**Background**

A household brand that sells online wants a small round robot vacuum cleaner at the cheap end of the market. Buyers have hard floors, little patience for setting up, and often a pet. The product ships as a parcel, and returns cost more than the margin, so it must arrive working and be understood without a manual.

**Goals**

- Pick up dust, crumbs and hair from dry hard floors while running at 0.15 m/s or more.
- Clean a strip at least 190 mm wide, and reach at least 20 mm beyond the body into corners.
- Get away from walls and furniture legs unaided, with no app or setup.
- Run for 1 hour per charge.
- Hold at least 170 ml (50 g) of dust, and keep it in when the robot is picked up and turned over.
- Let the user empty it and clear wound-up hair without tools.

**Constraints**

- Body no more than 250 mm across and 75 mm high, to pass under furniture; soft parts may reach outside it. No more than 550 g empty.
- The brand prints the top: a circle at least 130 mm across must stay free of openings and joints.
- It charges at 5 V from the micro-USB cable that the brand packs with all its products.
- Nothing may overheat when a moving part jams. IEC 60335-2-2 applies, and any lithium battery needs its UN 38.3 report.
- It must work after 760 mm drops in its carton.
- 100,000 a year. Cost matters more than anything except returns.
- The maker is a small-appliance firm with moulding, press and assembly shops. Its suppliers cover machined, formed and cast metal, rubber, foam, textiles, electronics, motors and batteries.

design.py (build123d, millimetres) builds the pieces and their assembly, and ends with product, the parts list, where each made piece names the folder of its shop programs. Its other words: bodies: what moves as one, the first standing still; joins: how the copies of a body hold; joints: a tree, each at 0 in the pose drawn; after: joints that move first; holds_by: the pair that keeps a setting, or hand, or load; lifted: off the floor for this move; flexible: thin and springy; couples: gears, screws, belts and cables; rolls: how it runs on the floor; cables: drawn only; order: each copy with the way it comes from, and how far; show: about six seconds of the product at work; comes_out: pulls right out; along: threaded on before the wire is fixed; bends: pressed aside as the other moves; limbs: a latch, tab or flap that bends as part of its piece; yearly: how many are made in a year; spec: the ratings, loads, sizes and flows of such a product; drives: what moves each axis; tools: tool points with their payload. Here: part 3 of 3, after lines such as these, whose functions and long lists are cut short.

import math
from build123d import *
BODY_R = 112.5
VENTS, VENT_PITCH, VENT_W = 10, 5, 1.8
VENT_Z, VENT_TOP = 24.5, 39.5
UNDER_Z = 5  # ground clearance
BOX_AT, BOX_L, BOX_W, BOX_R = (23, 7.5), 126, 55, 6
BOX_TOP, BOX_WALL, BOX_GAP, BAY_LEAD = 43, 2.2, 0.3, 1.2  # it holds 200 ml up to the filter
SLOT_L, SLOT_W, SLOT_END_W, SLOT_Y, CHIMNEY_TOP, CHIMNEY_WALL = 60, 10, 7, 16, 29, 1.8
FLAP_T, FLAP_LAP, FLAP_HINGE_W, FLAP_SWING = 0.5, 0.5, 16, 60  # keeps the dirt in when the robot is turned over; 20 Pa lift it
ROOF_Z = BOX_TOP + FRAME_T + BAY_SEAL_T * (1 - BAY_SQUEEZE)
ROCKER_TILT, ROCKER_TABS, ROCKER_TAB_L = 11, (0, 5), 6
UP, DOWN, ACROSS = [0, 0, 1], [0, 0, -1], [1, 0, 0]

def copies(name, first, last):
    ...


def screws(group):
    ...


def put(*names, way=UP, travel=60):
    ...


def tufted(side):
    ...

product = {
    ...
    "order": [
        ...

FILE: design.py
        {"group": "gearbox", "steps": [
            {"put": ["Gearbox tray-1"]}, put(*copies("Short pin", 1, 4), *copies("Long pin", 1, 3), travel=20),
            # The turret gear is pressed to its shoulder while the carrier is still open, with an anvil under the shaft's head
            put("Turret carrier-1", way=DOWN, travel=20), put("@turret shaft", way=DOWN, travel=36), put("Turret gear-1", travel=20),
            put("@axle", way=DOWN, travel=20), put("Turret cap-1", way=DOWN, travel=20),
            put("Idler-1", "Idler-3", travel=25), put("Idler-2", "Idler-4", travel=25), put("Brush gear-1", "Brush gear-2", travel=45), put("Stepped gear-2", travel=25),
            put("Stepped gear-1", travel=25), put("@drive motor", travel=25), put("Crown gear-1", travel=25), put("@lid", travel=25), put(*screws("lid"), travel=25)]},
        {"group": "board", "steps": [{"put": ["Board-1"]}, put("USB socket-1", "Cell socket-1", *copies("Lead socket", 1, 3), travel=10)]},
        {"group": "filter", "steps": [{"put": ["Filter frame-1"]}, put("Filter cloth-1", way=DOWN, travel=10)]},
        {"group": "dust box", "steps": [{"put": ["Dust box-1"]}, put("Scraper lip-1"), put("Lip strip-1"), put(*screws("strip")), put("Inlet flap-1"), put("@filter", travel=10)]},
        tufted(0), tufted(1),
        {"put": ["Base-1"]},
        put("@rear wheel 1", "@rear wheel 2", way=DOWN, travel=25),
        put("Switch housing-1", "Switch rocker-1", way=DOWN, travel=30),
        put("Bay seal-1", way=DOWN, travel=50),
        put("@gearbox"), put(*screws("tray")),
        put("Foam pad-2"), put("Fan motor-1", "Fan motor shaft-1"), put("Fan housing-1"), put("Impeller-1"), put("Fan cover-1"), put(*screws("fan")),
        put("Duct seal-1"), put("Air duct-1"), put(*screws("duct")),
        put("@board"), put(*screws("board")), put("Cell-1"), put("@strap"), put(*screws("strap")),
        put(*copies("Lead plug", 1, 3)), put("Cell plug-1"),
        put("Top shell-1"), put(*screws("shell"), way=DOWN, travel=45),
        put("@dust box", way=DOWN, travel=50),
        put("@brush 1", "@brush 2", way=DOWN, travel=20),
    ],
    # At a wall one tyre slips and the turret swings on until the body moves off; it then runs straight on its new heading.
    "show": [
        {"move": {"rocker": 2 * ROCKER_TILT}, "seconds": 0.4},
        {"move": {"turret shaft": 540, "drive axle": 1080, "fan": 3600}, "seconds": 2, "steady": True},  # sweeps ahead
        {"move": {"turret shaft": 900, "fan": 6000}, "seconds": 1.6, "steady": True},  # blocked: the turret swings round
        {"move": {"turret shaft": 1440, "drive axle": 2160, "fan": 9600}, "seconds": 2, "steady": True},  # free again
    ],
    "spec": {"grams": 480, "size": [None, None, 66.5], "volts": 3.7, "watts": 3.1, "run_hours": 1,
             # One air path, listed in two parts: up to the porous filter cloth, and from it through the fan to the slots
             "flows": [{"of": "air", "in": [0, SLOT_Y + SLOT_W / 2, UNDER_Z], "out": [*BOX_AT, BOX_TOP - 2], "open": {"flap": FLAP_SWING}},
                       {"of": "air", "in": [*BOX_AT, ROOF_Z - 1], "out": [BODY_R - 2, VENT_PITCH / 2, VENT_Z + 2]}]},
}
